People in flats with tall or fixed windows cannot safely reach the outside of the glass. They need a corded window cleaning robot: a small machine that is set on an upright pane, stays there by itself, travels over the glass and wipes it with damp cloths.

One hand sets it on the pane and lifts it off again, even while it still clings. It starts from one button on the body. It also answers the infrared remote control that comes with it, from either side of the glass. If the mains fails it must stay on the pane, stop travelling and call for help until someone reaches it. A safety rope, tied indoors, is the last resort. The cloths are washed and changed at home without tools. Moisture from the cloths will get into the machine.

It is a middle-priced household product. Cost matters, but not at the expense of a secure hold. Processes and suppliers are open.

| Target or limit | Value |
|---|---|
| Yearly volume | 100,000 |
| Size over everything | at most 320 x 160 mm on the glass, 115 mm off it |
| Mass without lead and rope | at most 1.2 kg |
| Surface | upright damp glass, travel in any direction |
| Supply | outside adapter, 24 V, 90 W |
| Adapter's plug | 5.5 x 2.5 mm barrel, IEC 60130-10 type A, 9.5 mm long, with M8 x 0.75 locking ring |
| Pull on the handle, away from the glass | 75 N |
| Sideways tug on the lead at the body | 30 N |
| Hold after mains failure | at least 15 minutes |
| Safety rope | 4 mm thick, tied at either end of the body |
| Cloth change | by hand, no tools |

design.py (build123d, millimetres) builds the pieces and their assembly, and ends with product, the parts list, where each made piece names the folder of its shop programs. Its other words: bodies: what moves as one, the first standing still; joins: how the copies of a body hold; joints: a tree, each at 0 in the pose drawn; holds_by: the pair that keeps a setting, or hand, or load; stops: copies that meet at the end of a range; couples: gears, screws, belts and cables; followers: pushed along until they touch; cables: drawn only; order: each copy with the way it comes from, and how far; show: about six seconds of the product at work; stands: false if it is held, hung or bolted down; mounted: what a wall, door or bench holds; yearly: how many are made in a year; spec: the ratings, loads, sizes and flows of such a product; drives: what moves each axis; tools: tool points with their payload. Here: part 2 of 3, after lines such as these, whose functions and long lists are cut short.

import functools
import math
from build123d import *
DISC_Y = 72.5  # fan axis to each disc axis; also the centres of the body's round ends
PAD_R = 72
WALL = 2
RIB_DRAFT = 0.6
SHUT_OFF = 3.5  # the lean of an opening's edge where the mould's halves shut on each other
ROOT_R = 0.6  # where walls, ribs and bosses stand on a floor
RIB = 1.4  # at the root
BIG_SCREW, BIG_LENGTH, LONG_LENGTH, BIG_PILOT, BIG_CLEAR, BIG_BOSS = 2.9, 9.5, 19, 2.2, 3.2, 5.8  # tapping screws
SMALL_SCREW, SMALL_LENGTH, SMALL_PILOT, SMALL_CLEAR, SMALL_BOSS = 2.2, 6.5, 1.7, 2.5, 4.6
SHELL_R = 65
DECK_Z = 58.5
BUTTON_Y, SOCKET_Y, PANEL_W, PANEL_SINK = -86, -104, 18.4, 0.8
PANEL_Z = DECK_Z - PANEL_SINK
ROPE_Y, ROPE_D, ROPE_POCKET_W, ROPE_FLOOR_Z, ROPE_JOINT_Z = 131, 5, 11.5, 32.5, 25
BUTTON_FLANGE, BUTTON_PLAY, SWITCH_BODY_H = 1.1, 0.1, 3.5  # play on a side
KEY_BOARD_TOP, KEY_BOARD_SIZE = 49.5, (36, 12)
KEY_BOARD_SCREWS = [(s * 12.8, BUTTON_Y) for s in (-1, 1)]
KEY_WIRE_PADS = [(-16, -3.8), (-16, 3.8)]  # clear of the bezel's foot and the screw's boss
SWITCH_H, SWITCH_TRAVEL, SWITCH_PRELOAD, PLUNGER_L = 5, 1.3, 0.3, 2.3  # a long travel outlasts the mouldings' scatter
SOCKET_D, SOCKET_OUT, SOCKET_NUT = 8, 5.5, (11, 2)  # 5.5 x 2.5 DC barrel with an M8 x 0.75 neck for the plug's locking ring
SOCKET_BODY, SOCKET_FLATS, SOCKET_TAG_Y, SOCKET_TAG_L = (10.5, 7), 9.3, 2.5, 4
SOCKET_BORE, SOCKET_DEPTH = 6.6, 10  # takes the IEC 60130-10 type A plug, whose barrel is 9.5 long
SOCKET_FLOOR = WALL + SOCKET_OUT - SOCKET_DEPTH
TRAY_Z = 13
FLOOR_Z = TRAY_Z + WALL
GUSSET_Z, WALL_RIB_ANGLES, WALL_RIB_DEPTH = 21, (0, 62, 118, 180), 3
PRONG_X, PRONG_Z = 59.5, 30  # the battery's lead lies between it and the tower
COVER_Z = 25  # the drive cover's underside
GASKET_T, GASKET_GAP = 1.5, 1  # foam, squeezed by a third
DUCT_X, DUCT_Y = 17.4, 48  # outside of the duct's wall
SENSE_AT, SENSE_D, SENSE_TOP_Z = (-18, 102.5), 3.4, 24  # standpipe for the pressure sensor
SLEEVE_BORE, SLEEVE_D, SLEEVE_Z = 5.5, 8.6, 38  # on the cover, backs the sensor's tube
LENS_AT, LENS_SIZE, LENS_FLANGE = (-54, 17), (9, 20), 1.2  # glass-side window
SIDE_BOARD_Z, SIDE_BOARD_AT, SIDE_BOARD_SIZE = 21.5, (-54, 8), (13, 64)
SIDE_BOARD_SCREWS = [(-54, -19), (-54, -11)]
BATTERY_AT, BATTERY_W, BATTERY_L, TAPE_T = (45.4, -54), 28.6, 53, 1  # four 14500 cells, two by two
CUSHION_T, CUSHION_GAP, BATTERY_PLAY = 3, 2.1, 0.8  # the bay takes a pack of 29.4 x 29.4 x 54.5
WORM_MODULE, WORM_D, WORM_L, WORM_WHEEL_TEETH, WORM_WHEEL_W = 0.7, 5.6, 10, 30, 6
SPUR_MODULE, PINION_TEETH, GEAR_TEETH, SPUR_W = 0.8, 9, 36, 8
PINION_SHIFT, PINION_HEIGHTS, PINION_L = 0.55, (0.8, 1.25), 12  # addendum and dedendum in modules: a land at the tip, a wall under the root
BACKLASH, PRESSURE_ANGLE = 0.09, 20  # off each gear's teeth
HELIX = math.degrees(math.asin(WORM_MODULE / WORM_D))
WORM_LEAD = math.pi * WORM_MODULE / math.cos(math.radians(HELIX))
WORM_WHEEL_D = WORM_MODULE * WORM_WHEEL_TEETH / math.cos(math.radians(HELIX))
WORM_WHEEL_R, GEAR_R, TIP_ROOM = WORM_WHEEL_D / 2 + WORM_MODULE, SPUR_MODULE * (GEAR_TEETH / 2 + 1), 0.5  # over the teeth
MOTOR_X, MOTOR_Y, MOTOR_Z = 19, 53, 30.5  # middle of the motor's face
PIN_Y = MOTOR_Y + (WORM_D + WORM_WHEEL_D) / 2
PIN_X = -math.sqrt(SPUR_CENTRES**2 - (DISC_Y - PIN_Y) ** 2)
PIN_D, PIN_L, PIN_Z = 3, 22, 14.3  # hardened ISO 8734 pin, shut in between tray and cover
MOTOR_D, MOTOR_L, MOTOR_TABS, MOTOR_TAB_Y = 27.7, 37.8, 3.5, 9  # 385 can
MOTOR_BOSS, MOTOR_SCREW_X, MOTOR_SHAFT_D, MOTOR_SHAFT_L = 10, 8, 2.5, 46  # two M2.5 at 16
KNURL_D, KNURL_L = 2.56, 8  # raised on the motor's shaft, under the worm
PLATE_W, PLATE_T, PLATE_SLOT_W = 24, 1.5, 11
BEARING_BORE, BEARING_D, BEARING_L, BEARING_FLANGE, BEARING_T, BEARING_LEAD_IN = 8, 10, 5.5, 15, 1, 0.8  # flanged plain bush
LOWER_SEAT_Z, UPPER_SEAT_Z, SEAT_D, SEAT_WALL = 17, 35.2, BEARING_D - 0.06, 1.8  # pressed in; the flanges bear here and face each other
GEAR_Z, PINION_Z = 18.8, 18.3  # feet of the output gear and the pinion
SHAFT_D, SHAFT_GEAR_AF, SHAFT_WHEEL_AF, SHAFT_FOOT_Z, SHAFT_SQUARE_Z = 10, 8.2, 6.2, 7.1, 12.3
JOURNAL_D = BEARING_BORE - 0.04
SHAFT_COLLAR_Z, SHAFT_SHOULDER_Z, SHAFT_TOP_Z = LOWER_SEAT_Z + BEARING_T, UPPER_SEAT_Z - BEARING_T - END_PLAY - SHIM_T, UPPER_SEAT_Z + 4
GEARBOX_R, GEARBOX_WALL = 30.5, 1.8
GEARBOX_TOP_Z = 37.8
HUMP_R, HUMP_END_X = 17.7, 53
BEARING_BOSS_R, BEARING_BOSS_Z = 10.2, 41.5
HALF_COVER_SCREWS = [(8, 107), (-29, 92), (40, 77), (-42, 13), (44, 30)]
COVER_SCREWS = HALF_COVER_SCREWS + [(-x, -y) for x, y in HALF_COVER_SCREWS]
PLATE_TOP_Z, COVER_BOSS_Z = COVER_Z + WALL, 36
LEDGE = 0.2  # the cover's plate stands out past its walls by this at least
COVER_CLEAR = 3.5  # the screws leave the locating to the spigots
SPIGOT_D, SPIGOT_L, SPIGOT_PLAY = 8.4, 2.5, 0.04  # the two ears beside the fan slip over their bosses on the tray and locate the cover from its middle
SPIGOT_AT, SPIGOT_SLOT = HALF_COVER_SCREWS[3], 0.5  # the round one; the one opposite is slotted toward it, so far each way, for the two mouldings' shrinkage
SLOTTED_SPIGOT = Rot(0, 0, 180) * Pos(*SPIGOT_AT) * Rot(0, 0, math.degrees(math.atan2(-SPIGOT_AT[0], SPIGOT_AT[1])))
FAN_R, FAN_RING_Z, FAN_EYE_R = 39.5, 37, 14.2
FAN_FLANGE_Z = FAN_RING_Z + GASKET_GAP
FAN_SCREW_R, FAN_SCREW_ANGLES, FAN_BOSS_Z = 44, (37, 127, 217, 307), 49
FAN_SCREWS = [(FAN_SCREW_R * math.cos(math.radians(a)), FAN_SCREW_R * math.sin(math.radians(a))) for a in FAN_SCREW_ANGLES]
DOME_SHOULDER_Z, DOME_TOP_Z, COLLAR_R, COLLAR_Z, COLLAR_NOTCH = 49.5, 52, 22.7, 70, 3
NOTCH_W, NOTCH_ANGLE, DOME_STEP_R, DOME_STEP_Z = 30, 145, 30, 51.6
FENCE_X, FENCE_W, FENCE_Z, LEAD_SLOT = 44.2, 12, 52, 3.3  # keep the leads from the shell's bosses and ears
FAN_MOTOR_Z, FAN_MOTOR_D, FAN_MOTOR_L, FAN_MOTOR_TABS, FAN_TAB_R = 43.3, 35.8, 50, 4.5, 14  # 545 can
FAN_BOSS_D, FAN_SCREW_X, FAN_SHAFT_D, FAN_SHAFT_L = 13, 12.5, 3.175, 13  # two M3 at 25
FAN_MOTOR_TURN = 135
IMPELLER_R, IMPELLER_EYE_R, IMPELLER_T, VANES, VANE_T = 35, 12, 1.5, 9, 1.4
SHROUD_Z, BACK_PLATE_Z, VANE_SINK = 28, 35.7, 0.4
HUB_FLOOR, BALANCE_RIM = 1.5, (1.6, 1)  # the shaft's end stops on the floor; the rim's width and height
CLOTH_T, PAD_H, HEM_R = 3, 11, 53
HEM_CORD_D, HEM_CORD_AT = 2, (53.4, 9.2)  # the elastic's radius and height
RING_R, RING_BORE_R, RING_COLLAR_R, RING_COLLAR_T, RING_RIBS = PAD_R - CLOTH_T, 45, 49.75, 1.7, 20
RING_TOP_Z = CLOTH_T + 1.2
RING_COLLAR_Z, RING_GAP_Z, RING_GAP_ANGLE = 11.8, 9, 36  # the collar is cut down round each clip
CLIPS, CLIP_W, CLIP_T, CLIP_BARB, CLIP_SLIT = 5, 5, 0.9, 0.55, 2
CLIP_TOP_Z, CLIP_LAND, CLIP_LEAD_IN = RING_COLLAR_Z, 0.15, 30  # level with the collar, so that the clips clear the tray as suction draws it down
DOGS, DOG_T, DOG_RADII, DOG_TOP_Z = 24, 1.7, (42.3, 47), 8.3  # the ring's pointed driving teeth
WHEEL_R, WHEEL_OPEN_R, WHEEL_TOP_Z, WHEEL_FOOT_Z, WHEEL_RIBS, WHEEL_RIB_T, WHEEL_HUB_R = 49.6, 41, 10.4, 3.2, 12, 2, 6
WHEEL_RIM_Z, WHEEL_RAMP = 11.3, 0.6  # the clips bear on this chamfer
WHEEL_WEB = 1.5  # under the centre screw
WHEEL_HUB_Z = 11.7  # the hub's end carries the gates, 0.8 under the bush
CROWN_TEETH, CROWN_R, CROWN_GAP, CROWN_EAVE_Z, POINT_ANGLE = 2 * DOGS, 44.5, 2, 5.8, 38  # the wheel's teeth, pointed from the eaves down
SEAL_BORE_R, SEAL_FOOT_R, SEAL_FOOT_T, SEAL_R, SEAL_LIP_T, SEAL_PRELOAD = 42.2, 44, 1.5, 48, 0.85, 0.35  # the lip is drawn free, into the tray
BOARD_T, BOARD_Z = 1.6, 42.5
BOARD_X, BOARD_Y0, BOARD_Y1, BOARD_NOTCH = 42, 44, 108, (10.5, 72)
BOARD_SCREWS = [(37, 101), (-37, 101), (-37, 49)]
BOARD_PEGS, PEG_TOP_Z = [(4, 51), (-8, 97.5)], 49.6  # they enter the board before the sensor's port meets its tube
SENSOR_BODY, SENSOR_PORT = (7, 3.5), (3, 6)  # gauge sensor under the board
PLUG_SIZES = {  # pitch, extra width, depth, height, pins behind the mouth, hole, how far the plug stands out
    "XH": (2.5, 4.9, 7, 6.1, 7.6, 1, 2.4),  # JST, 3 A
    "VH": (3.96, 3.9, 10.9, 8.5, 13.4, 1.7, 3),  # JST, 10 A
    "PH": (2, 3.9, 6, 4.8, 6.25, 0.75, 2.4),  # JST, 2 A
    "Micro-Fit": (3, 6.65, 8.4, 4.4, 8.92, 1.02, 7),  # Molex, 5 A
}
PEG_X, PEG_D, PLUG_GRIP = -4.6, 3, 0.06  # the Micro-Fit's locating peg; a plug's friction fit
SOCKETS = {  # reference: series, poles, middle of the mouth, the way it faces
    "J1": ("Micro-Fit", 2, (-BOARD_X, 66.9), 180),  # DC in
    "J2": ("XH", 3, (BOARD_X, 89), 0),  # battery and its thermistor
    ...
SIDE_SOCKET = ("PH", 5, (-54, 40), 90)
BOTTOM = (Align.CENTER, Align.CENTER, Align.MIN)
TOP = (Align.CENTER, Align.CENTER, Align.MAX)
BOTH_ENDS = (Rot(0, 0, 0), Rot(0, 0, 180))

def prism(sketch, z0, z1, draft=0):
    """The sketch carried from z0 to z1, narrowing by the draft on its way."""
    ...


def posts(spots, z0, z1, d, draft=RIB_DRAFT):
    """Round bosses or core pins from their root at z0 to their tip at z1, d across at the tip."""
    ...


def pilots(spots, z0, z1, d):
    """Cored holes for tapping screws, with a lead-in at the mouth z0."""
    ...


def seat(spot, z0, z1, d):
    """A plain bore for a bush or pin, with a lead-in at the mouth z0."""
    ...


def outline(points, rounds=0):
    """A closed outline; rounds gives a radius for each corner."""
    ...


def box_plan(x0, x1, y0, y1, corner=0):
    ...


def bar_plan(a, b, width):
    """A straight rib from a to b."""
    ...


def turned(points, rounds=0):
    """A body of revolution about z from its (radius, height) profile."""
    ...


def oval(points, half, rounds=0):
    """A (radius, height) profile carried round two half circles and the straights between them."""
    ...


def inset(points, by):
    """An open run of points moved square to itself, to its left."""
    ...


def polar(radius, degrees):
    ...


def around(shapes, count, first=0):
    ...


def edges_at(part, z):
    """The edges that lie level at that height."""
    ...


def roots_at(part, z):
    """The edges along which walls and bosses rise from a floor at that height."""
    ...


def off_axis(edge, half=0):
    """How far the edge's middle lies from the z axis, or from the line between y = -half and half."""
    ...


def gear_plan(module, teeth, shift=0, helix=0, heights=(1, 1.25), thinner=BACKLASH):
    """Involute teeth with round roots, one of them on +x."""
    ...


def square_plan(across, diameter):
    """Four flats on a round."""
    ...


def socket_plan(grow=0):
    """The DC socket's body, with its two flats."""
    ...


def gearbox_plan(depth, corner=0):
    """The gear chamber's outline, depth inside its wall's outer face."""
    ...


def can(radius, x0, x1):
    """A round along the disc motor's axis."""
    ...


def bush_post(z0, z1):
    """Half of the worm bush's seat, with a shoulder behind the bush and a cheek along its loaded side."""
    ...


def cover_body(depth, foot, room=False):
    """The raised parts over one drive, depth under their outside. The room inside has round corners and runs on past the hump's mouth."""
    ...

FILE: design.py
def make_drive_cover():
    grid_z, seat_top = GEARBOX_TOP_Z + 0.8, UPPER_SEAT_Z + BEARING_L - BEARING_T + 0.2
    lean = (FAN_RING_Z - PLATE_TOP_Z) * math.tan(math.radians(RIB_DRAFT))
    with BuildPart() as fittings:  # of one drive
        add(posts([(0, DISC_Y)], GEARBOX_TOP_Z, BEARING_BOSS_Z, 2 * BEARING_BOSS_R - 0.2))
        add(posts([(0, DISC_Y)], GEARBOX_TOP_Z, UPPER_SEAT_Z, BEARING_FLANGE))
        add(posts([(PIN_X, PIN_Y)], MOTOR_Z + WORM_WHEEL_W / 2 + 0.2, PIN_Z + PIN_L + 2.4, 6.2))
        add(bush_post(GEARBOX_TOP_Z - 1, MOTOR_Z + 0.1))
        with BuildSketch(Plane.XY.offset(GEARBOX_TOP_Z)):  # stiffening grid
            for x in (-22, -8, 8, 22):
                add(bar_plan((x, DUCT_Y), (x, DISC_Y + GEARBOX_R), 1.2))
            for y in (58, DISC_Y + 1, 87):
                add(bar_plan((-GEARBOX_R, y), (GEARBOX_R if y > DISC_Y else 11, y), 1.2))
            add(gearbox_plan(1.2), mode=Mode.INTERSECT)
        extrude(amount=grid_z - GEARBOX_TOP_Z)
    with BuildPart() as saddles:  # hold the motor down
        for x in (MOTOR_X + 4, HUMP_END_X - 6):
            add(prism(box_plan(x, x + WALL, MOTOR_Y - 9, MOTOR_Y + 9), MOTOR_Z + HUMP_R, MOTOR_Z + 9, RIB_DRAFT))
        add(can(HUMP_R - 1, MOTOR_X, HUMP_END_X), mode=Mode.INTERSECT)
        add(can(MOTOR_D / 2, MOTOR_X, HUMP_END_X), mode=Mode.SUBTRACT)
    with BuildPart() as cover:
        with Locations((0, 0, COVER_Z)):
            Box(2 * SHELL_R, 2 * ROPE_Y, WALL, align=BOTTOM)
        add(around([cover_body(0, PLATE_TOP_Z)], 2))
        add(posts([(0, 0)], MOTOR_Z + HUMP_R, FAN_RING_Z - 0.4, 2 * FAN_R + 2.4), mode=Mode.SUBTRACT)  # room for the fan housing's flange
        add(turned([(FAN_R - WALL - lean, PLATE_TOP_Z), (FAN_R, PLATE_TOP_Z), (FAN_R - lean, FAN_RING_Z), (FAN_R - WALL, FAN_RING_Z)]))
        add(posts(FAN_SCREWS, PLATE_TOP_Z, FAN_FLANGE_Z, BIG_BOSS))
        for angle in FAN_SCREW_ANGLES:
            add(prism(bar_plan(polar(FAN_R - 1, angle), polar(FAN_SCREW_R, angle), 3), PLATE_TOP_Z, FAN_RING_Z - 1, RIB_DRAFT))
        add(posts(COVER_SCREWS, PLATE_TOP_Z, COVER_BOSS_Z, BIG_BOSS))
        add(posts(BOARD_SCREWS, PLATE_TOP_Z, BOARD_Z, BIG_BOSS))
        fillet(roots_at(cover, PLATE_TOP_Z), ROOT_R)
        with BuildSketch(Plane.XY.offset(COVER_Z)):  # the plate's outline
            Circle(FAN_R + LEDGE)
            Rectangle(2 * (GEARBOX_R + LEDGE), 2 * DUCT_Y)
            for angle, spot in zip(FAN_SCREW_ANGLES, FAN_SCREWS):
                add(ear_plan(spot, polar(FAN_R - 2, angle)))
            for turn in BOTH_ENDS:
                add(turn * gearbox_plan(-LEDGE))
                add(turn * box_plan(0, HUMP_END_X, 26, MOTOR_Y + HUMP_R + 0.5, 0.5))
                for x, y in HALF_COVER_SCREWS:  # ears
                    inward = Vector(0, DISC_Y if y > DUCT_Y else 0) - Vector(x, y)
                    add(turn * ear_plan((x, y), Vector(x, y) + inward.normalized() * 10))
                add(turn * box_plan(20, 40, MOTOR_Y, 77))
                add(turn * ear_plan(Vector(SPIGOT_AT) + Vector(SPIGOT_AT).normalized() * SPIGOT_SLOT, Vector(SPIGOT_AT) * 0.8, SPIGOT_D + 0.4))
            for spot, root in zip(BOARD_SCREWS, ((22, 88), HALF_COVER_SCREWS[1], (-25, 49))):  # arms under the board's posts
                add(ear_plan(spot, root))
            add(ear_plan(SENSE_AT, (Vector(SENSE_AT) * 3 + Vector(0, DISC_Y)) / 4, SLEEVE_D))
            with Locations(*COVER_SCREWS):
                Circle(COVER_CLEAR / 2, mode=Mode.SUBTRACT)
            Circle(FAN_EYE_R, mode=Mode.SUBTRACT)
        extrude(amount=DECK_Z - COVER_Z, mode=Mode.INTERSECT)
        add(around([cover_body(WALL, COVER_Z, room=True)], 2), mode=Mode.SUBTRACT)
        for spot, radius in (((PIN_X, PIN_Y), WORM_WHEEL_R), ((0, DISC_Y), GEAR_R)):  # room for the teeth
            add(around(posts([spot], COVER_Z, MOTOR_Z + WORM_WHEEL_W / 2 + 1, 2 * (radius + TIP_ROOM)), 2), mode=Mode.SUBTRACT)
        add(around([*fittings.solids(), *saddles.solids()], 2))
        add(posts(COVER_SCREWS, COVER_BOSS_Z, PLATE_TOP_Z, COVER_CLEAR), mode=Mode.SUBTRACT)
        add(posts(BOARD_PEGS, GEARBOX_TOP_Z, BOARD_Z, 3.8))
        add(posts(BOARD_PEGS, BOARD_Z, PEG_TOP_Z - 0.8, SMALL_CLEAR - 0.25))
        add(posts(BOARD_PEGS, PEG_TOP_Z - 0.8, PEG_TOP_Z, SMALL_CLEAR - 1.1, 28))
        add(posts([SENSE_AT], PLATE_TOP_Z, SLEEVE_Z, SLEEVE_D - 0.3))
        add(prism(bar_plan(SENSE_AT, (Vector(SENSE_AT) * 5 + Vector(0, DISC_Y)) / 6, 5), PLATE_TOP_Z, GEARBOX_TOP_Z - 1, RIB_DRAFT))
        add(Pos(*SENSE_AT) * turned([(0, COVER_Z), (SLEEVE_BORE / 2, COVER_Z), (SLEEVE_BORE / 2 + 0.12, SLEEVE_Z - 0.4), (SLEEVE_BORE / 2 + 0.42, SLEEVE_Z), (0, SLEEVE_Z)]), mode=Mode.SUBTRACT)
        spigot_r, spigot_z = BIG_BOSS / 2 + SPIGOT_PLAY, COVER_Z - SPIGOT_L
        spigot = [(spigot_r, COVER_Z), (spigot_r + 0.02, spigot_z + 0.5), (spigot_r + 0.32, spigot_z), (SPIGOT_D / 2 - 0.05, spigot_z), (SPIGOT_D / 2, COVER_Z)]
        add([Pos(*SPIGOT_AT) * turned(spigot), SLOTTED_SPIGOT * oval(spigot, SPIGOT_SLOT)])
        add(pilots(FAN_SCREWS, FAN_FLANGE_Z, PLATE_TOP_Z, BIG_PILOT), mode=Mode.SUBTRACT)
        add(pilots(BOARD_SCREWS, BOARD_Z, PLATE_TOP_Z, BIG_PILOT), mode=Mode.SUBTRACT)
        tube_r, room_r = SEAT_D / 2 + SEAT_WALL - 0.2, BEARING_BOSS_R - 1.8  # the round boss is cored about the bush's tube
        groove = turned([(tube_r, UPPER_SEAT_Z - 1), (room_r, UPPER_SEAT_Z - 1), (room_r - 0.1, seat_top), (tube_r + 0.1, seat_top)], [0, 0, ROOT_R, ROOT_R])
        add(around([Pos(0, DISC_Y) * groove, *seat((0, DISC_Y), UPPER_SEAT_Z, seat_top, SEAT_D)], 2), mode=Mode.SUBTRACT)
        add(around(seat((PIN_X, PIN_Y), MOTOR_Z + WORM_WHEEL_W / 2 + 0.2, PIN_Z + PIN_L + 0.3, PIN_D + 0.08), 2), mode=Mode.SUBTRACT)
    return cover.part


def ear_plan(spot, root, width=8):
    with BuildSketch() as ear:
        SlotCenterPoint((Vector(spot) + Vector(root)) / 2, spot, width)
    return ear.sketch


def make_duct_gasket():
    with BuildPart() as gasket:
        with BuildSketch():
            RectangleRounded(2 * DUCT_X, 2 * DUCT_Y + 0.6, 1)
            RectangleRounded(2 * DUCT_X - 6.4, 2 * DUCT_Y - 5.8, 1, mode=Mode.SUBTRACT)
        extrude(amount=GASKET_T)
    return gasket.part


def make_side_lens():
    with BuildPart() as lens:
        with BuildSketch(Plane.XY.offset(TRAY_Z)):
            RectangleRounded(*LENS_SIZE, 3)
        extrude(amount=WALL)
        with BuildSketch(Plane.XY.offset(FLOOR_Z)):
            RectangleRounded(LENS_SIZE[0] + 2 * LENS_FLANGE, LENS_SIZE[1] + 2 * LENS_FLANGE, 3)
        extrude(amount=1)
    return lens.part


def make_battery_tape():
    with BuildPart() as tape:
        with BuildSketch():
            RectangleRounded(20, BATTERY_L - 10, 2)
        extrude(amount=TAPE_T)
    return tape.part


def make_battery_cushion():
    with BuildPart() as cushion:  # the shell's ribs press on it
        with BuildSketch():
            RectangleRounded(BATTERY_W / 2, BATTERY_L - 10, 2)
        extrude(amount=CUSHION_T)
    return cushion.part


# ================================================================ Disc drive
def make_motor_plate():
    with BuildPart() as plate:  # lies on the motor's face, -x toward the tray's floor
        with BuildSketch():
            Circle(PLATE_W / 2)
            add(outline([(FLOOR_Z - MOTOR_Z, -PLATE_W / 2), (0, -PLATE_W / 2), (0, PLATE_W / 2), (FLOOR_Z - MOTOR_Z, PLATE_W / 2)], [1, 0, 0, 1]))
            Circle(MOTOR_BOSS / 2 + 0.05, mode=Mode.SUBTRACT)
            with GridLocations(2 * MOTOR_SCREW_X, 0, 2, 1):
                Circle(1.35, mode=Mode.SUBTRACT)
        extrude(amount=PLATE_T)
    return plate.part


WORM_TIP_R, WORM_ROOT_R = WORM_D / 2 + WORM_MODULE, WORM_D / 2 - 1.25 * WORM_MODULE
WORM_GROOVE_FLOOR, WORM_BORE, WORM_CHAMFER, WORM_LEAD_IN = 0.5, MOTOR_SHAFT_D, 0.5, 0.3


def make_worm():
    """Single start, right hand."""
    over = WORM_TIP_R + 0.1
    mouth = WORM_GROOVE_FLOOR / 2 + (over - WORM_ROOT_R) * math.tan(math.radians(PRESSURE_ANGLE))
    section = Plane.XZ * outline([(WORM_ROOT_R, -WORM_GROOVE_FLOOR / 2), (over, -mouth), (over, mouth), (WORM_ROOT_R, WORM_GROOVE_FLOOR / 2)])
    groove = Solid.sweep(section.face(), Wire([Edge.make_helix(WORM_LEAD, WORM_LEAD, WORM_D / 2)]), is_frenet=True)
    with BuildPart() as worm:
        Cylinder(WORM_TIP_R, WORM_L, rotation=(0, 0, 45))
        chamfer(worm.edges().filter_by(GeomType.CIRCLE), WORM_CHAMFER)
        for turn in range(-3, 3):
            add(Pos(0, 0, turn * WORM_LEAD) * groove, mode=Mode.SUBTRACT)
        bore, face = WORM_BORE / 2, WORM_L / 2
        add(turned([(0, -face), (bore + WORM_LEAD_IN, -face), (bore, WORM_LEAD_IN - face), (bore, face), (0, face)]), mode=Mode.SUBTRACT)
    return worm.part


PIN_BORE, PINION_GRIP = PIN_D + 0.08, 0.03  # the socket is tight on every side of the pinion's teeth


def pinion_plan(less=0):
    addendum, dedendum = PINION_HEIGHTS
    return gear_plan(SPUR_MODULE, PINION_TEETH, PINION_SHIFT, heights=(addendum - less / SPUR_MODULE, dedendum + less / SPUR_MODULE), thinner=BACKLASH + 2 * less)


def make_pinion():
    """Sintered and oil-filled."""
    bore, top = PIN_BORE / 2, PINION_Z + PINION_L
    with BuildPart() as pinion:
        add(prism(pinion_plan(), PINION_Z, top))
        add(turned([(0, PINION_Z), (bore + 0.3, PINION_Z), (bore, PINION_Z + 0.3), (bore, top), (0, top)]), mode=Mode.SUBTRACT)
    return pinion.part


def worm_wheel(rim):
    """A given rim, cored from above, with the toothed socket that the pinion is pressed into."""
    low, top, floor = MOTOR_Z - WORM_WHEEL_W / 2, MOTOR_Z + WORM_WHEEL_W / 2, PINION_Z + PINION_L
    with BuildPart() as wheel:
        add(rim)
        add(turned([(3.1, top), (3.2, floor + 1.5), (5.8, floor + 1.5), (5.9, low + 2), (7.7, low + 2), (7.8, top)], [0, 0.5, 0.5, 0.5, 0.5, 0]), mode=Mode.SUBTRACT)
        add(prism(pinion_plan(PINION_GRIP), low, floor), mode=Mode.SUBTRACT)
        add(posts([(0, 0)], top, floor, PIN_BORE + 0.15, 0), mode=Mode.SUBTRACT)
    return wheel.part


def make_worm_wheel():
    """Right-hand helical teeth.."""
    twist = math.degrees(WORM_WHEEL_W * math.tan(math.radians(HELIX)) / WORM_WHEEL_D)
    plan = gear_plan(WORM_MODULE, WORM_WHEEL_TEETH, helix=HELIX).wire()
    return worm_wheel(Solid.make_loft([Pos(0, 0, MOTOR_Z + s * WORM_WHEEL_W / 2) * Rot(0, 0, s * twist) * plan for s in (-1, 1)], ruled=True))


def make_output_gear():
    top, middle, hub_r, rim_r = GEAR_Z + SPUR_W, GEAR_Z + SPUR_W / 2, 6.6, 11.6
    with BuildPart() as gear:
        add(prism(gear_plan(SPUR_MODULE, GEAR_TEETH), GEAR_Z, top))
        for face, floor in ((GEAR_Z, middle - 1.1), (top, middle + 1.1)):  # web in the middle
            add(turned([(hub_r, face), (hub_r + 0.1, floor), (rim_r - 0.1, floor), (rim_r, face)], [0, 0.5, 0.5, 0]), mode=Mode.SUBTRACT)
        add(posts([(0, 0)], top, SHAFT_SHOULDER_Z - 0.2, 2 * hub_r - 0.3))
        add(prism(square_plan(SHAFT_GEAR_AF + 0.15, SHAFT_D + 0.15), GEAR_Z, top), mode=Mode.SUBTRACT)
        add(posts([(0, 0)], SHAFT_SHOULDER_Z, top, SHAFT_D + 0.3), mode=Mode.SUBTRACT)
    return gear.part


SHAFT_TAP, SHAFT_TAP_DEPTH, SHAFT_HOLE_DEPTH = 3, 7.5, 9.5  # M3 for the wheel's screw


def make_output_shaft():
    r, body = JOURNAL_D / 2, SHAFT_D / 2
    with BuildPart() as shaft:
        add(turned([(0, SHAFT_FOOT_Z), (r - 0.4, SHAFT_FOOT_Z), (r, SHAFT_FOOT_Z + 0.4), (r, SHAFT_COLLAR_Z), (body, SHAFT_COLLAR_Z), (body, SHAFT_SHOULDER_Z - 0.4), (body - 0.4, SHAFT_SHOULDER_Z),
                    (r, SHAFT_SHOULDER_Z), (r, SHAFT_TOP_Z - 0.4), (r - 0.4, SHAFT_TOP_Z), (0, SHAFT_TOP_Z)]))
        for across, z0, z1 in ((SHAFT_WHEEL_AF, SHAFT_FOOT_Z, SHAFT_SQUARE_Z), (SHAFT_GEAR_AF, GEAR_Z, SHAFT_SHOULDER_Z)):
            with BuildSketch(Plane.XY.offset(z0)):
                Circle(SHAFT_D)
                Rectangle(across, across, mode=Mode.SUBTRACT)
            extrude(amount=z1 - z0, mode=Mode.SUBTRACT)
        tap_z, hole_z = SHAFT_FOOT_Z + SHAFT_TAP_DEPTH, SHAFT_FOOT_Z + SHAFT_HOLE_DEPTH
        add(turned([(0, SHAFT_FOOT_Z), (SHAFT_TAP / 2, SHAFT_FOOT_Z), (SHAFT_TAP / 2, tap_z), (1.25, tap_z), (1.25, hole_z - 0.75), (0, hole_z)]), mode=Mode.SUBTRACT)
    return shaft.part


# ================================================================ Wheel, ring and pad
def radial(points, r0, r1):
    """A (width, height) profile, mirrored about its middle and carried along +x from r0 to r1."""
    section = outline(points + [(-y, z) for y, z in points[::-1] if y])
    return Solid.extrude((Plane.YZ.offset(r0) * section).face(), (r1 - r0, 0, 0))


def make_wheel():
    """Its crown's pointed teeth turn the ring's dogs into their gaps, at whatever angle the ring is offered.."""
    top, under, rim_in, spigot_z = WHEEL_TOP_Z, WHEEL_TOP_Z - 1.8, WHEEL_R - 2.1, WHEEL_HUB_Z
    flare = (CROWN_EAVE_Z - WHEEL_FOOT_Z) * math.tan(math.radians(POINT_ANGLE))
    with BuildPart() as crown:
        add(turned([(WHEEL_OPEN_R, under), (CROWN_R, under), (CROWN_R - 0.06, WHEEL_FOOT_Z), (WHEEL_OPEN_R + 0.06, WHEEL_FOOT_Z)]))
        gap = radial([(CROWN_GAP / 2, under), (CROWN_GAP / 2, CROWN_EAVE_Z), (CROWN_GAP / 2 + flare, WHEEL_FOOT_Z)], WHEEL_OPEN_R - 1, CROWN_R + 1)
        add(around([gap], CROWN_TEETH, 180 / CROWN_TEETH), mode=Mode.SUBTRACT)
    with BuildPart() as wheel:
        add(turned([(WHEEL_OPEN_R, spigot_z), (SEAL_BORE_R - 0.3, spigot_z), (SEAL_BORE_R, spigot_z - 0.3), (SEAL_BORE_R, top), (rim_in + 0.3, top), (rim_in + 0.5, WHEEL_RIM_Z),
                    (WHEEL_R - WHEEL_RAMP, WHEEL_RIM_Z), (WHEEL_R, WHEEL_RIM_Z - WHEEL_RAMP), (WHEEL_R - 0.06, RING_TOP_Z + 0.4), (WHEEL_R - 0.46, RING_TOP_Z), (rim_in + 0.06, RING_TOP_Z),
                    (rim_in, under), (WHEEL_OPEN_R, under)]))
        add(crown.solids())
        add(around(prism(bar_plan((WHEEL_HUB_R - 1, 0), (WHEEL_OPEN_R + 0.8, 0), WHEEL_RIB_T), top, WHEEL_FOOT_Z, RIB_DRAFT), WHEEL_RIBS))
        for r in (15, 28):
            add(turned([(r - 0.8, top), (r + 0.8, top), (r + 0.7, WHEEL_FOOT_Z), (r - 0.7, WHEEL_FOOT_Z)]))
        head_z = SHAFT_FOOT_Z - WHEEL_WEB
        add(turned([(0, head_z), (3.3, head_z), (3.4, WHEEL_FOOT_Z), (WHEEL_HUB_R - 0.1, WHEEL_FOOT_Z), (WHEEL_HUB_R, top), (WHEEL_HUB_R - 0.3, WHEEL_HUB_Z), (0, WHEEL_HUB_Z)]))
        add(prism(square_plan(SHAFT_WHEEL_AF + 0.2, JOURNAL_D + 0.3), SHAFT_SQUARE_Z, SHAFT_FOOT_Z, RIB_DRAFT), mode=Mode.SUBTRACT)
        add(posts([(0, 0)], head_z, SHAFT_FOOT_Z, 3.3, 0), mode=Mode.SUBTRACT)
    return wheel.part


def sector(points, width, radius):
    """A (radius, height) profile turned through so many millimetres of arc, centred on +x."""
    angle = math.degrees(width / radius)
    return Rot(0, 0, -angle / 2) * Solid.revolve((Plane.XZ * outline(points)).face(), angle, Axis.Z)


CATCH_Z = WHEEL_RIM_Z - WHEEL_RAMP - (RING_COLLAR_R - WHEEL_R)  # where the wheel's chamfer meets the clip
CLIP_LEAN = 0.15  # the draft of a clip, over its length


def clip_sector(points):
    """A (radius, height) profile between a clip's two sides, which lean; it is CLIP_W wide at half its height."""
    lean, middle = math.tan(math.radians(SHUT_OFF)), (RING_TOP_Z + CLIP_TOP_Z) / 2
    sides = radial([(CLIP_W / 2 - (z - middle) * lean, z) for z in (CLOTH_T - 1, CLIP_TOP_Z + 1)], RING_BORE_R, RING_R)
    return sector(points, 2 * CLIP_W, RING_COLLAR_R) & sides


def clip_windows(grow=0):
    """The steel that forms the underside of each barb comes up through these, and leans where it shuts on the core; the wheel's rim covers them."""
    bore, tip_z, tip_r = RING_COLLAR_R, CATCH_Z + CLIP_BARB, RING_COLLAR_R - 1.05
    foot_r = tip_r - (tip_z - CLOTH_T) * math.tan(math.radians(SHUT_OFF))
    return around([clip_sector([(foot_r, CLOTH_T), (bore + CLIP_LEAN + grow, CLOTH_T), (bore + grow, CATCH_Z), (bore - CLIP_BARB, tip_z), (tip_r, tip_z)])], CLIPS)


def make_pad_ring():
    """A clip bends by 0.4 at 7 from its root, a strain of 1.15%; the ring goes on with 15 N and comes off with 27 N."""
    bead, bore, tip_z = PAD_H / 2 - CLOTH_T, RING_COLLAR_R, CATCH_Z + CLIP_BARB
    back, lead_z = bore + RING_COLLAR_T, RING_COLLAR_Z - 0.5

    def lean(z):
        return (z - RING_TOP_Z) * math.tan(math.radians(RIB_DRAFT))

    with BuildPart() as ring:
        with BuildSketch(Plane.XZ):
            with BuildLine():
                rim = ThreePointArc((RING_R - bead, CLOTH_T), (RING_R, PAD_H / 2), (RING_R - bead, PAD_H - CLOTH_T))
                Polyline(rim @ 1, (RING_R - bead - lean(PAD_H - CLOTH_T), RING_TOP_Z), (back + lean(RING_COLLAR_Z), RING_TOP_Z), (back, RING_COLLAR_Z), (bore + 0.45, RING_COLLAR_Z),
                         (bore + lean(lead_z), lead_z), (bore, RING_TOP_Z), (RING_BORE_R, RING_TOP_Z), (RING_BORE_R, CLOTH_T), rim @ 0)
            make_face()
        revolve(axis=Axis.Z)
        add(around(prism(bar_plan((back + 1.5, 0), (RING_R - bead + 0.3, 0), 1.3), RING_TOP_Z, PAD_H - CLOTH_T - 0.1, RIB_DRAFT), RING_RIBS, 9))
        gap = sector([(bore - 1, RING_GAP_Z), (back + 1, RING_GAP_Z), (back + 1, RING_COLLAR_Z), (bore - 1, RING_COLLAR_Z)], math.radians(RING_GAP_ANGLE) * bore, bore)
        slot = prism(bar_plan((bore - 1, 0), (back + 0.8, 0), CLIP_W + 2 * CLIP_SLIT), RING_GAP_Z, RING_TOP_Z, RIB_DRAFT)
        add(around([gap, *slot], CLIPS), mode=Mode.SUBTRACT)
        fillet(edges_at(ring, RING_TOP_Z).filter_by(lambda edge: off_axis(edge) > WHEEL_R), ROOT_R)  # roots of collar, ribs and bead
        spine, land_z = bore + CLIP_T, tip_z + CLIP_LAND
        mouth = bore - CLIP_BARB + (CLIP_TOP_Z - land_z) * math.tan(math.radians(CLIP_LEAD_IN))
        clip = clip_sector([(bore, RING_TOP_Z), (spine + CLIP_LEAN + 0.5, RING_TOP_Z), (spine + CLIP_LEAN, RING_TOP_Z + 0.5), (spine, CLIP_TOP_Z), (mouth, CLIP_TOP_Z),
                            (bore - CLIP_BARB, land_z), (bore - CLIP_BARB, tip_z), (bore, CATCH_Z)])
        add(around([clip], CLIPS))
        add(clip_windows(), mode=Mode.SUBTRACT)
        eave_z = DOG_TOP_Z - DOG_T / 2 / math.tan(math.radians(POINT_ANGLE))
        dog = radial([(DOG_T / 2 + 0.04, CLOTH_T), (DOG_T / 2, eave_z), (0, DOG_TOP_Z)], DOG_RADII[0] - 1, DOG_RADII[1] + 1)
        dog &= prism(box_plan(*DOG_RADII, -DOG_T, DOG_T), CLOTH_T, DOG_TOP_Z, RIB_DRAFT)[0]
        add(around([dog], DOGS, 180 / CROWN_TEETH))
    return ring.part


def make_pad():
    """Microfibre drawn over the ring's rim by the elastic that is sewn into its hem. Pile and stitches are left off."""
    edge = PAD_R - PAD_H / 2
    with BuildPart() as pad:
        with BuildSketch(Plane.XZ):
            with BuildLine():
                pile = ThreePointArc((edge, 0), (PAD_R, PAD_H / 2), (edge, PAD_H))
                back = ThreePointArc((edge, PAD_H - CLOTH_T), (RING_R, PAD_H / 2), (edge, CLOTH_T))
                Polyline(pile @ 1, (HEM_R, PAD_H), (HEM_R + CLOTH_T, PAD_H - CLOTH_T), back @ 0)
                Polyline(back @ 1, (0, CLOTH_T), (0, 0), pile @ 0)
            make_face()
        revolve(axis=Axis.Z)
    return pad.part


def make_hem_elastic():
    with BuildPart() as cord:
        with Locations((0, 0, HEM_CORD_AT[1])):
            Torus(HEM_CORD_AT[0], HEM_CORD_D / 2)
    return cord.part


def make_wheel_seal():
    """A V-ring: the outside air presses its lip to the tray, with about 2.5 N in all.."""
    foot_z, tip_z = WHEEL_TOP_Z + SEAL_FOOT_T, TRAY_Z + SEAL_PRELOAD
    with BuildPart() as seal:
        add(turned([(SEAL_BORE_R, WHEEL_TOP_Z), (SEAL_FOOT_R, WHEEL_TOP_Z), (SEAL_FOOT_R, foot_z - SEAL_LIP_T + 0.2), (SEAL_R, tip_z - SEAL_LIP_T + 0.05), (SEAL_R - 0.1, tip_z),
                    (SEAL_R - 0.35, tip_z), (SEAL_FOOT_R - 0.6, foot_z), (SEAL_BORE_R, foot_z)], [0, 0, 0.4, 0, 0, 0, 0.5, 0]))
    return seal.part


# ================================================================ Fan
def dome_run(depth):
    run = inset([(FAN_R, FAN_FLANGE_Z), (FAN_R - 0.2, DOME_SHOULDER_Z), (COLLAR_R + 0.2, DOME_TOP_Z), (COLLAR_R, COLLAR_Z - COLLAR_NOTCH)], depth)
    run[0], run[-1] = (run[0][0], FAN_FLANGE_Z), (run[-1][0], COLLAR_Z - COLLAR_NOTCH)
    return run, [0, 5 - depth, 1.5 + depth, 0]


def motor_pocket(floor):
    return posts([(0, 0)], COLLAR_Z + 1, floor, FAN_MOTOR_D + 0.3, SHUT_OFF)

def make_fan_housing():
    (outer, outer_rounds), (inner, inner_rounds) = dome_run(0), dome_run(1.8)
    seat_z, rib_top = FAN_MOTOR_Z - WALL, COLLAR_Z - COLLAR_NOTCH
    with BuildPart() as vanes:  # take the swirl out of the air on its way to the collar
        add(around(prism(bar_plan((COLLAR_R - 1.4, 0), (FAN_R, 0), RIB), DOME_TOP_Z + 3, FAN_MOTOR_Z, RIB_DRAFT), 8, 22.5))
        middle, middle_rounds = dome_run(0.9)
        add(turned([(0, FAN_FLANGE_Z), *middle, (0, rib_top)], [0, *middle_rounds, 0]), mode=Mode.INTERSECT)
    with BuildPart() as housing:
        add(turned(outer + inner[::-1], outer_rounds + inner_rounds[::-1]))
        add(turned([(inner[-1][0], rib_top), (COLLAR_R, rib_top), (COLLAR_R - 0.05, COLLAR_Z), (inner[-1][0] + 0.3, COLLAR_Z)]))
        add(around(prism(bar_plan((10, 0), (COLLAR_R + 1, 0), NOTCH_W), COLLAR_Z, rib_top, 10), 2, NOTCH_ANGLE), mode=Mode.SUBTRACT)
        add(turned([(COLLAR_R + 1, DOME_STEP_Z - 0.4), (DOME_STEP_R + 0.1, DOME_STEP_Z - 1.2), (DOME_STEP_R, DOME_STEP_Z), (COLLAR_R + 1, DOME_TOP_Z)]))
        for y in (-(LEAD_SLOT + RIB) / 2, (LEAD_SLOT + RIB) / 2):  # the motor's lead climbs between these
            add(prism(Rot(0, 0, FAN_MOTOR_TURN) * bar_plan((COLLAR_R - 0.6, y), (COLLAR_R + 2.8, y), RIB), DOME_STEP_Z, rib_top, RIB_DRAFT))
        with BuildSketch(Plane.XY.offset(FAN_FLANGE_Z)):  # flange and ears
            Circle(FAN_R + 0.9)
            for angle, spot in zip(FAN_SCREW_ANGLES, FAN_SCREWS):
                add(ear_plan(spot, polar(FAN_R - 2, angle)))
            RectangleRounded(2 * (FENCE_X + RIB), FENCE_W, 0.5)
            with Locations(*FAN_SCREWS):
                Circle(BIG_CLEAR / 2, mode=Mode.SUBTRACT)
            Circle(inner[0][0], mode=Mode.SUBTRACT)
        extrude(amount=WALL)
        add(around(prism(box_plan(FENCE_X, FENCE_X + RIB, 0.5 - FENCE_W / 2, FENCE_W / 2 - 0.5), FAN_FLANGE_Z + WALL, FENCE_Z, RIB_DRAFT), 2))
        add(posts(FAN_SCREWS, FAN_FLANGE_Z + WALL, FAN_BOSS_Z, BIG_BOSS))
        add(posts(FAN_SCREWS, FAN_BOSS_Z, FAN_FLANGE_Z + WALL, BIG_CLEAR), mode=Mode.SUBTRACT)
        add(vanes.part)
        add(around(prism(bar_plan((FAN_MOTOR_D / 2 - 2, 0), (COLLAR_R - 0.5, 0), RIB + 0.5), rib_top, seat_z, RIB_DRAFT), 8, 22.5))
        add(posts([(0, 0)], seat_z, FAN_MOTOR_Z, FAN_MOTOR_D + 0.3, 0))
        add(motor_pocket(FAN_MOTOR_Z), mode=Mode.SUBTRACT)
        with BuildSketch(Plane.XY.offset(seat_z)):  # 545 motor face: boss 13, two M3 at 25
            Circle(FAN_BOSS_D / 2 + 0.06)
            with PolarLocations(FAN_SCREW_X, 2, FAN_MOTOR_TURN):
                Circle(1.7)
        extrude(amount=WALL, mode=Mode.SUBTRACT)
    return housing.part


def make_fan_gasket():
    with BuildPart() as gasket:
        with BuildSketch():
            Circle(FAN_R + 0.9)
            Circle(FAN_R - 2.3, mode=Mode.SUBTRACT)
        extrude(amount=GASKET_T)
    return gasket.part


def vane_plan(thick):
    """One vane, curved back against the turning."""
    with BuildSketch() as plan:
        with BuildLine(mode=Mode.PRIVATE) as camber:
            ThreePointArc(polar(IMPELLER_EYE_R + 2.2, 0), polar(24, -32), polar(IMPELLER_R - 1.5, -55))
        SlotArc(camber.wire(), thick)
    return plan.sketch


def make_impeller():
    """Once welded and pressed on, it is balanced to G6.3 by nicks milled in the rim on its back; they are left off."""
    top, floor, bore = BACK_PLATE_Z + IMPELLER_T, FAN_MOTOR_Z - FAN_SHAFT_L, FAN_SHAFT_D / 2 - 0.03
    rim_r, rim_z = IMPELLER_R - BALANCE_RIM[0], top + BALANCE_RIM[1]
    with BuildPart() as impeller:  # the shaft's knurl bites into the hub and is drawn as a plain tight fit
        add(turned([(bore + 0.3, rim_z), (3.7, rim_z), (3.8, top), (rim_r - 0.2, top), (rim_r, rim_z), (IMPELLER_R, rim_z), (IMPELLER_R, BACK_PLATE_Z), (3.8, BACK_PLATE_Z), (3.4, floor - HUB_FLOOR), (0, floor - HUB_FLOOR),
                    (0, floor), (bore, floor), (bore, rim_z - 0.3)], [0, 0, ROOT_R, ROOT_R, 0, 0, 0, 1, 1.5, 0, 0, 0, 0]))
        add(around(prism(vane_plan(VANE_T), BACK_PLATE_Z, SHROUD_Z + IMPELLER_T - VANE_SINK, RIB_DRAFT), VANES))
        fillet(edges_at(impeller, BACK_PLATE_Z).filter_by(lambda edge: IMPELLER_EYE_R < off_axis(edge) < IMPELLER_R - 0.1), VANE_T / 2)  # the vanes' roots
    return impeller.part


def make_impeller_shroud():
    top, neck = SHROUD_Z + IMPELLER_T, FAN_EYE_R - 0.7
    with BuildPart() as shroud:  # its neck runs in the cover's eye as a gap seal
        add(turned([(IMPELLER_EYE_R, top), (IMPELLER_R, top), (IMPELLER_R, SHROUD_Z), (neck, SHROUD_Z), (neck, COVER_Z + 0.4), (IMPELLER_EYE_R - 0.06, COVER_Z + 0.4)], [1, 0, 0, 0.4, 0, 0]))
        add(around(prism(vane_plan(VANE_T), top - VANE_SINK, top), VANES), mode=Mode.SUBTRACT)  # the vanes are welded into these grooves
    return shroud.part


# ================================================================ Circuit boards
def socket_place(socket, z):
    _, _, (x, y), way = socket
    return Pos(x, y, z) * Rot(0, 0, way)


def poles(socket):
    """Each pole's place across the socket, pole 1 first."""
    series, count = socket[:2]
    return [(k - (count - 1) / 2) * PLUG_SIZES[series][0] for k in range(count)]


def socket_holes(socket):
    behind, hole = PLUG_SIZES[socket[0]][4:6]
    with BuildSketch() as holes:
        with Locations(*[(socket_place(socket, 0) * Pos(-behind, y)).position for y in poles(socket)]):
            Circle(hole / 2)
        if socket[0] == "Micro-Fit":
            with Locations((socket_place(socket, 0) * Pos(PEG_X, 0)).position):
                Circle(PEG_D / 2)
    return holes.sketch


MAIN_BOARD_OUTLINE = [(-BOARD_X, BOARD_Y0), (BOARD_NOTCH[0], BOARD_Y0), BOARD_NOTCH, (BOARD_X, BOARD_NOTCH[1]), (BOARD_X, BOARD_Y1), (-BOARD_X, BOARD_Y1)]
KEY_BOARD_OUTLINE = [(sx * KEY_BOARD_SIZE[0] / 2, BUTTON_Y + sy * KEY_BOARD_SIZE[1] / 2) for sx, sy in ((-1, -1), (1, -1), (1, 1), (-1, 1))]
SIDE_X0, SIDE_X1 = (SIDE_BOARD_AT[0] + s * SIDE_BOARD_SIZE[0] / 2 for s in (-1, 1))
SIDE_Y0, SIDE_Y1 = (SIDE_BOARD_AT[1] + s * SIDE_BOARD_SIZE[1] / 2 for s in (-1, 1))
SIDE_NOTCH = (-55.7, 6)  # round the tower
SIDE_BOARD_OUTLINE = [(SIDE_X0, SIDE_Y0), (SIDE_X1, SIDE_Y0), (SIDE_X1, -SIDE_NOTCH[1]), (SIDE_NOTCH[0], -SIDE_NOTCH[1]), SIDE_NOTCH, (SIDE_X1, SIDE_NOTCH[1]), (SIDE_X1, SIDE_Y1), (SIDE_X0, SIDE_Y1)]
BOARD_CORNER = 1.5


def board(corners, screws, screw_hole, sockets=(), pegs=()):
    with BuildPart() as bare:
        with BuildSketch():
            add(outline(corners, BOARD_CORNER))
            with Locations(*screws):
                Circle(screw_hole / 2, mode=Mode.SUBTRACT)
            for spot in pegs:
                with Locations(spot):
                    Circle(SMALL_CLEAR / 2, mode=Mode.SUBTRACT)
            for socket in sockets:
                add(socket_holes(socket), mode=Mode.SUBTRACT)
        extrude(amount=BOARD_T)
    return bare.part


def make_main_board():
    return board(MAIN_BOARD_OUTLINE, BOARD_SCREWS, BIG_CLEAR, SOCKETS.values(), BOARD_PEGS)


def make_button_board():
    return board(KEY_BOARD_OUTLINE, KEY_BOARD_SCREWS, SMALL_CLEAR)


def make_side_board():
    return board(SIDE_BOARD_OUTLINE, SIDE_BOARD_SCREWS, SMALL_CLEAR, [SIDE_SOCKET])


# ================================================================ Bought parts
def pan_screw(d, length, head_d, head_h, tapping=False):
    point = (0.1 * d, 0.8 * d) if tapping else (0.38 * d, 0.12 * d)
    with BuildPart() as screw:
        add(turned([(0, -length), (point[0], -length), (d / 2, point[1] - length), (d / 2, 0), (head_d / 2, 0), (head_d / 2, head_h), (0, head_h)], [0, 0, 0, 0, 0, head_h / 2, 0]))
        with BuildSketch(Plane.XY.offset(head_h)):  # cross recess
            Rectangle(0.55 * head_d, 0.22 * d)
            Rectangle(0.22 * d, 0.55 * head_d)
        extrude(amount=-0.6 * head_h, mode=Mode.SUBTRACT)
    return screw.part


def ring(bore, outside, width, edge):
    with BuildPart() as part:
        Cylinder(outside / 2, width, align=BOTTOM)
        if bore:
            Cylinder(bore / 2, width, align=BOTTOM, mode=Mode.SUBTRACT)
        if edge:
            chamfer(part.edges().filter_by(GeomType.CIRCLE).group_by(SortBy.RADIUS)[-1], edge)
    return part.part


def motor_can(d, length, boss, boss_h, shaft, screw_x, thread, tab_r, tab_l):
    """The face lies on z = 0, the can behind it; screws along x, terminals along y."""
    with BuildPart() as motor:
        add(turned([(shaft / 2 + 0.02, boss_h), (boss / 2, boss_h), (boss / 2, 0), (d / 2, 0), (d / 2, -length), (boss / 2, -length), (boss / 2, -length - 2.5), (shaft / 2 + 0.02, -length - 2.5)],
                   [0, 0.5, 0, 0.9, 0.4, 0, 1, 0]))
        with GridLocations(2 * screw_x, 0, 2, 1):
            Cylinder(thread / 2, 4, align=TOP, mode=Mode.SUBTRACT)
        with Locations((0, tab_r, -length), (0, -tab_r, -length)):
            Box(2.8, 0.5, tab_l, align=TOP)
        with BuildSketch(Plane.XY.offset(-length)):  # vents in the end plate
            Circle(boss / 2 + 3)
            Circle(boss / 2 + 1.5, mode=Mode.SUBTRACT)
            Rectangle(d, 4, rotation=45, mode=Mode.SUBTRACT)
            Rectangle(4, d, rotation=45, mode=Mode.SUBTRACT)
        extrude(amount=3, mode=Mode.SUBTRACT)
    return motor.part


def motor_shaft(d, out, length, knurl_at=None):
    with BuildPart() as shaft:
        with Locations((0, 0, out)):
            Cylinder(d / 2, out + length + 2.5, align=TOP)
        chamfer(shaft.edges().group_by(Axis.Z)[-1], 0.3)
        if knurl_at:
            with Locations((0, 0, knurl_at)):
                Cylinder(KNURL_D / 2, KNURL_L)
    return shaft.part


def make_output_bearing():
    """The flange seats on z = 0."""
    with BuildPart() as bush:
        with Locations((0, 0, BEARING_T - BEARING_L)):
            Cylinder(BEARING_D / 2, BEARING_L, align=BOTTOM)
        chamfer(bush.edges().filter_by(GeomType.CIRCLE).sort_by(Axis.Z)[0], BEARING_LEAD_IN, BEARING_LEAD_IN * math.tan(math.radians(30)),
                reference=bush.faces().filter_by(GeomType.CYLINDER)[0])
        Cylinder(BEARING_FLANGE / 2, BEARING_T, align=BOTTOM)
        Cylinder(BEARING_BORE / 2, 3 * BEARING_L, mode=Mode.SUBTRACT)
        rims = bush.edges().filter_by(GeomType.CIRCLE)
        chamfer(rims.group_by(Axis.Z)[-1].sort_by(SortBy.RADIUS)[0], 0.3 * BEARING_T)
        fillet(rims.group_by(Axis.Z)[-1].sort_by(SortBy.RADIUS)[-1], 0.2 * BEARING_T)
    return bush.part


def make_battery():
    with BuildPart() as pack:
        with BuildSketch(Plane.XZ):
            RectangleRounded(BATTERY_W, BATTERY_W, BATTERY_W / 4)
        extrude(amount=BATTERY_L / 2, both=True)
        fillet(pack.faces().filter_by(Axis.Y).edges(), 1.2)
    return pack.part


def make_dc_socket():
    """The body bears on the panel's back at z = 0."""
    body_l, top = SOCKET_BODY[1], WALL + SOCKET_OUT
    with BuildPart() as socket:
        extrude(socket_plan(), amount=-body_l)
        add(turned([(0, 0), (SOCKET_D / 2, 0), (SOCKET_D / 2, top - 0.3), (SOCKET_D / 2 - 0.3, top), (0, top)]))
        add(posts([(0, 0)], top, SOCKET_FLOOR, SOCKET_BORE, 0), mode=Mode.SUBTRACT)
        with Locations((0, SOCKET_TAG_Y, -body_l), (0, -SOCKET_TAG_Y, -body_l)):
            Box(2.4, 0.5, SOCKET_TAG_L, align=TOP)
        add(turned([(0, SOCKET_FLOOR), (1.2, SOCKET_FLOOR), (1.2, top - 1.5), (0, top - 1.5)], [0, 0, 1, 0]))
    return socket.part


def make_socket_insulator():
    return ring(5.6, SOCKET_BORE + 0.02, SOCKET_DEPTH - 0.1, 0)


def make_socket_nut():
    across, high = SOCKET_NUT
    corner = across / math.sqrt(3)
    with BuildPart() as nut:
        with BuildSketch():
            RegularPolygon(across / 2, 6, major_radius=False)
            Circle(SOCKET_D / 2, mode=Mode.SUBTRACT)
        extrude(amount=high)
        add(turned([(0, 0), (corner + 0.1, 0), (corner + 0.1, high - 0.6), (across / 2 - 0.1, high), (0, high)]), mode=Mode.INTERSECT)
    return nut.part


def make_switch():
    with BuildPart() as switch:
        Box(6, 6, SWITCH_BODY_H, align=BOTTOM)
        with GridLocations(7.5, 4.5, 2, 2):
            Box(1.5, 0.7, 0.3, align=BOTTOM)
        with Locations((0, 0, SWITCH_BODY_H)):
            Cylinder(1.85, SWITCH_BODY_H - (SWITCH_H - SWITCH_TRAVEL - PLUNGER_L), align=TOP, mode=Mode.SUBTRACT)
    return switch.part


def make_pressure_sensor():
    """Hangs under the board, its port toward the tray."""
    (side, high), (port_d, port_l) = SENSOR_BODY, SENSOR_PORT
    with BuildPart() as sensor:
        Box(side, side, high, align=TOP)
        with GridLocations(side + 1.5, 2.54, 2, 3):
            Box(1.5, 0.5, 0.3, align=TOP)
        add(turned([(0, -high), (port_d / 2 + 0.2, -high), (port_d / 2 + 0.2, 1.5 - high - port_l), (port_d / 2 - 0.3, -high - port_l), (0, -high - port_l)]))  # tapered port
        with Locations((0, 0, -high)):
            Cylinder(0.6, port_l, align=TOP, mode=Mode.SUBTRACT)
    return sensor.part


def header(series, count):
    """Side entry: the mouth lies on x = 0 and faces +x."""
    pitch, extra, deep, high, behind, _, _ = PLUG_SIZES[series]
    wide = pitch * (count - 1) + extra
    with BuildPart() as socket:
        Box(deep, wide, high, align=(Align.MAX, Align.CENTER, Align.MIN))
        with Locations((0, 0, high / 2)):
            Box(deep - 1.5, wide - 1.4, high - 1.4, align=(Align.MAX, Align.CENTER, Align.CENTER), mode=Mode.SUBTRACT)
        with Locations((0, 0, high)):
            Box(deep - 2.5, 1.4, 1, align=(Align.MAX, Align.CENTER, Align.MAX), mode=Mode.SUBTRACT)  # keyway
        with BuildSketch(Plane.XZ, mode=Mode.PRIVATE) as leg:
            Polygon((0.2 - deep, high / 2 + 0.25), (-behind - 0.25, high / 2 + 0.25), (-behind - 0.25, -3), (0.25 - behind, -3), (0.25 - behind, high / 2 - 0.25), (0.2 - deep, high / 2 - 0.25), align=None)
        for y in poles((series, count)):
            extrude(Pos(0, y) * leg.sketch, amount=0.25, both=True)
        if series == "Micro-Fit":
            add(posts([(PEG_X, 0)], 0, -3, PEG_D - 0.1, 0))
    return socket.part


def plug_housing(series, count):
    pitch, extra, deep, high, _, _, out = PLUG_SIZES[series]
    wide = pitch * (count - 1) + extra
    with BuildPart() as plug:
        with Locations((1.5 - deep, 0, high / 2)):
            Box(deep - 1.5 + out, wide - 1.4 + PLUG_GRIP, high - 1.4, align=(Align.MIN, Align.CENTER, Align.CENTER))
        with Locations((out, 0, high / 2)):
            Box(0.9, wide, high - 0.6, align=(Align.MAX, Align.CENTER, Align.CENTER))
        with Locations((0, 0, high - 0.1)):
            Box(deep - 2.6, 1.2, 0.7, align=(Align.MAX, Align.CENTER, Align.MAX))  # key
    return plug.part


# ================================================================ Places
MESH_ANGLE = math.degrees(math.atan2(PIN_Y - DISC_Y, PIN_X))  # an output tooth points at the pinion
COMPOUND_ANGLE = MESH_ANGLE + 180 + 180 / PINION_TEETH
NEAREST_TOOTH = math.radians(math.remainder(COMPOUND_ANGLE - 270, 360 / WORM_WHEEL_TEETH)) * WORM_WHEEL_D / 2
DISC = Pos(0, DISC_Y) * Rot(0, 0, MESH_ANGLE)
COMPOUND = Pos(PIN_X, PIN_Y) * Rot(0, 0, COMPOUND_ANGLE)
MOTOR = Pos(MOTOR_X, MOTOR_Y, MOTOR_Z) * Rot(0, -90, 0)
WORM = MOTOR * Pos(0, 0, MOTOR_X - PIN_X) * Rot(0, 0, 90 + 360 * NEAREST_TOOTH / WORM_LEAD)
FAN_MOTOR = Pos(0, 0, FAN_MOTOR_Z) * Rot(0, 0, FAN_MOTOR_TURN) * Rot(180, 0, 0)
UPWARD = Rot(180, 0, 0)  # a screw that is driven from below
BOARD_TOP = BOARD_Z + BOARD_T
TUBE_Z0, TUBE_Z1 = SENSE_TOP_Z - 6, BOARD_Z - SENSOR_BODY[1]


# ================================================================ Wiring
def plug_ends(socket, board_top):
    """Where each wire leaves a plug, and which way."""
    place, (*_, high, _, _, out) = socket_place(socket, board_top), PLUG_SIZES[socket[0]]
    return [((place * Pos(out, y, high / 2)).position, Vector(*polar(1, socket[3]))) for y in poles(socket)]


def harness(d, colours, starts, way, tails):
    """Wires side by side along one way of (point, spread); each then takes its own tail of points, the last with its direction."""
    wires = []
    for k, (colour, (start, heading), (*tail, end, last)) in enumerate(zip(colours, starts, tails)):
        lane = (k - (len(colours) - 1) / 2) * (d + 0.1)
        points = [start, *(Vector(p) + Vector(spread) * lane for p, spread in way), *map(Vector, tail), Vector(end)]
        middle = [(b - a).normalized() + (c - b).normalized() for a, b, c in zip(points, points[1:], points[2:])]
        through = [["frame", [round(v, 2) for v in p], [round(v, 3) for v in w.normalized()]] for p, w in zip(points, [heading, *middle, Vector(last)])]
        wires.append({"d": d, "finish": colour + " plastic", "through": through})
    return wires


def wiring():
    """The two leads to the shell each lie in a loop over drive B, so that they can be plugged in while the shell is off."""
    plug = {ref: plug_ends(socket, BOARD_TOP) for ref, socket in SOCKETS.items()}
    pair, x, y, z = ("red", "black"), (1, 0, 0), (0, 1, 0), (0, 0, 1)
    tab_x, tab_z = MOTOR_X + MOTOR_L + MOTOR_TABS / 2, MOTOR_Z + 1.4
    tag_z, fan_z = PANEL_Z - WALL - SOCKET_BODY[1] - 3, FAN_MOTOR_Z + FAN_MOTOR_L + 3
    inward, across, battery_y = (-1, 0, 0), (0.7, 0.7, 0), BATTERY_AT[1] + BATTERY_L / 2
    fence_x, prong_x, slot_r = (FAN_R + FENCE_X) / 2, PRONG_X - 2.3, COLLAR_R + 1.3
    return [
        *harness(1.6, pair, plug["J1"], [((-57.5, 55, 45.5), x), ((-52, 38, 44.5), x), ((-43, 14, 44), x), ((-fence_x, 0, 44), x), ((-42.5, -14, 45.5), x),
                                         ((-41.5, -28, 50), x), ((-34, -45, 51.5), (0.7, 0.7, 0)), ((-12, -49, 51), y), ((9, -47, 46), y),
                                         ((20, -58, 44), x), ((9, -68, 44), (0, -1, 0)), ((-12, -69, 47), (0, -1, 0)), ((-25, -82, 46), x), ((-24, -97, tag_z), (0.9, 0.4, 0)),
                                         ((-13, SOCKET_Y, tag_z), (0, 1.5, 0))],
                 [[(-1.2, SOCKET_Y + s * SOCKET_TAG_Y, tag_z), x] for s in (-1, 1)]),
        *harness(1.3, ("red", "white", "black"), plug["J2"], [((52.5, 80, 50), x), ((51, 55, 51), x), ((54, 33, 42), x), ((prong_x, 14, 25.5), x), ((prong_x, 0, GUSSET_Z + 1.5), x),
                                                              ((55, -14, 25), x)],
                 [[(BATTERY_AT[0] + 6 + 2 * s, battery_y, 27), (0, -1, 0)] for s in (-1, 0, 1)]),
        *harness(1.6, pair, plug["J3"], [((-53, 49.5, 50), x), ((-43, 38.5, 52), across),
                                         *[((*polar(r, FAN_MOTOR_TURN), high), across) for r, high in ((36, 52.6), (28.3, 53.4), (slot_r, 58), (slot_r, 65), (slot_r, 74))]],
                 [[(*polar(22, FAN_MOTOR_TURN + 25 * s), 90), (*polar(17, FAN_MOTOR_TURN + 52 * s), fan_z), (*polar(FAN_TAB_R, FAN_MOTOR_TURN + 84 * s), fan_z),
                   (*polar(1, FAN_MOTOR_TURN + 180 * s), 0)] for s in (1, -1)]),
        *harness(1.3, pair, plug["J4"], [((53.5, 75.5, 44.5), (0.5, 0.5, 0.7))],
                 [[(57.8, 68, 37), (tab_x, MOTOR_Y + MOTOR_TAB_Y + 0.25, MOTOR_Z + 1), (0, -0.7, -0.7)], [(58.2, 65, 40), (tab_x, MOTOR_Y - 1, 37.6), (tab_x, MOTOR_Y - MOTOR_TAB_Y, tab_z), (0, -0.5, -0.9)]]),
        *harness(1.3, pair, plug["J5"], [((-55, 71, 42), (-0.5, 0.5, 0.7)), ((-54, 42, 40.5), inward), ((-43.5, 15, 41.2), inward), ((-fence_x, 0, 41), inward), ((-44, -15, 41), inward),
                                         ((-55, -30, 37), (-0.5, 0, 0.9))],
                 [[(-tab_x, MOTOR_TAB_Y - MOTOR_Y + 0.25, MOTOR_Z), (0, -1, -0.3)], [(-tab_x, 1 - MOTOR_Y, 37.6), (-tab_x, -MOTOR_Y - MOTOR_TAB_Y, tab_z), (0, -0.5, -0.9)]]),
        *harness(1, ["white"] * 5, plug["J6"], [((-52, 87, 39), (0, -1.3, 0)), ((-53.5, 76, 28.5), (0.8, 0, 0.8)), ((-54, 58, 25.5), (1.4, 0, 0))],
                 [[end, -heading] for end, heading in plug_ends(SIDE_SOCKET, SIDE_BOARD_Z + BOARD_T)[::-1]]),
        *harness(1, ["white"] * 2, plug["J7"], [*[(p, inward) for p in ((28.5, 115, 47.2), (28.5, 118, 51), (28, 113.5, 54.4), (26, 95, 52), (30, 58, 51), (42, 29, 47), (fence_x + 1, 13, 43), (fence_x, 0, 42),
                                                                        (fence_x, -11, 46), (35, -24, 54))],
                                                *[(p, z) for p in ((18, -38, 53.5), (-2, -44, 53), (-8, -54, 53.5), (2, -61, 52), (20, -66, 50), (23, -76, 45), (10, -84, 41.5))]],
                 [[(-9, BUTTON_Y + pad_y, 42), (pad_x, BUTTON_Y + pad_y, KEY_BOARD_TOP - BOARD_T), z] for pad_x, pad_y in KEY_WIRE_PADS]),
    ]


if __name__ == "__main__":
    big_screw = pan_screw(BIG_SCREW, BIG_LENGTH, 5.5, 2.4, True)
    long_screw = pan_screw(BIG_SCREW, LONG_LENGTH, 5.5, 2.4, True)
    small_screw = pan_screw(SMALL_SCREW, SMALL_LENGTH, 4.2, 1.8, True)
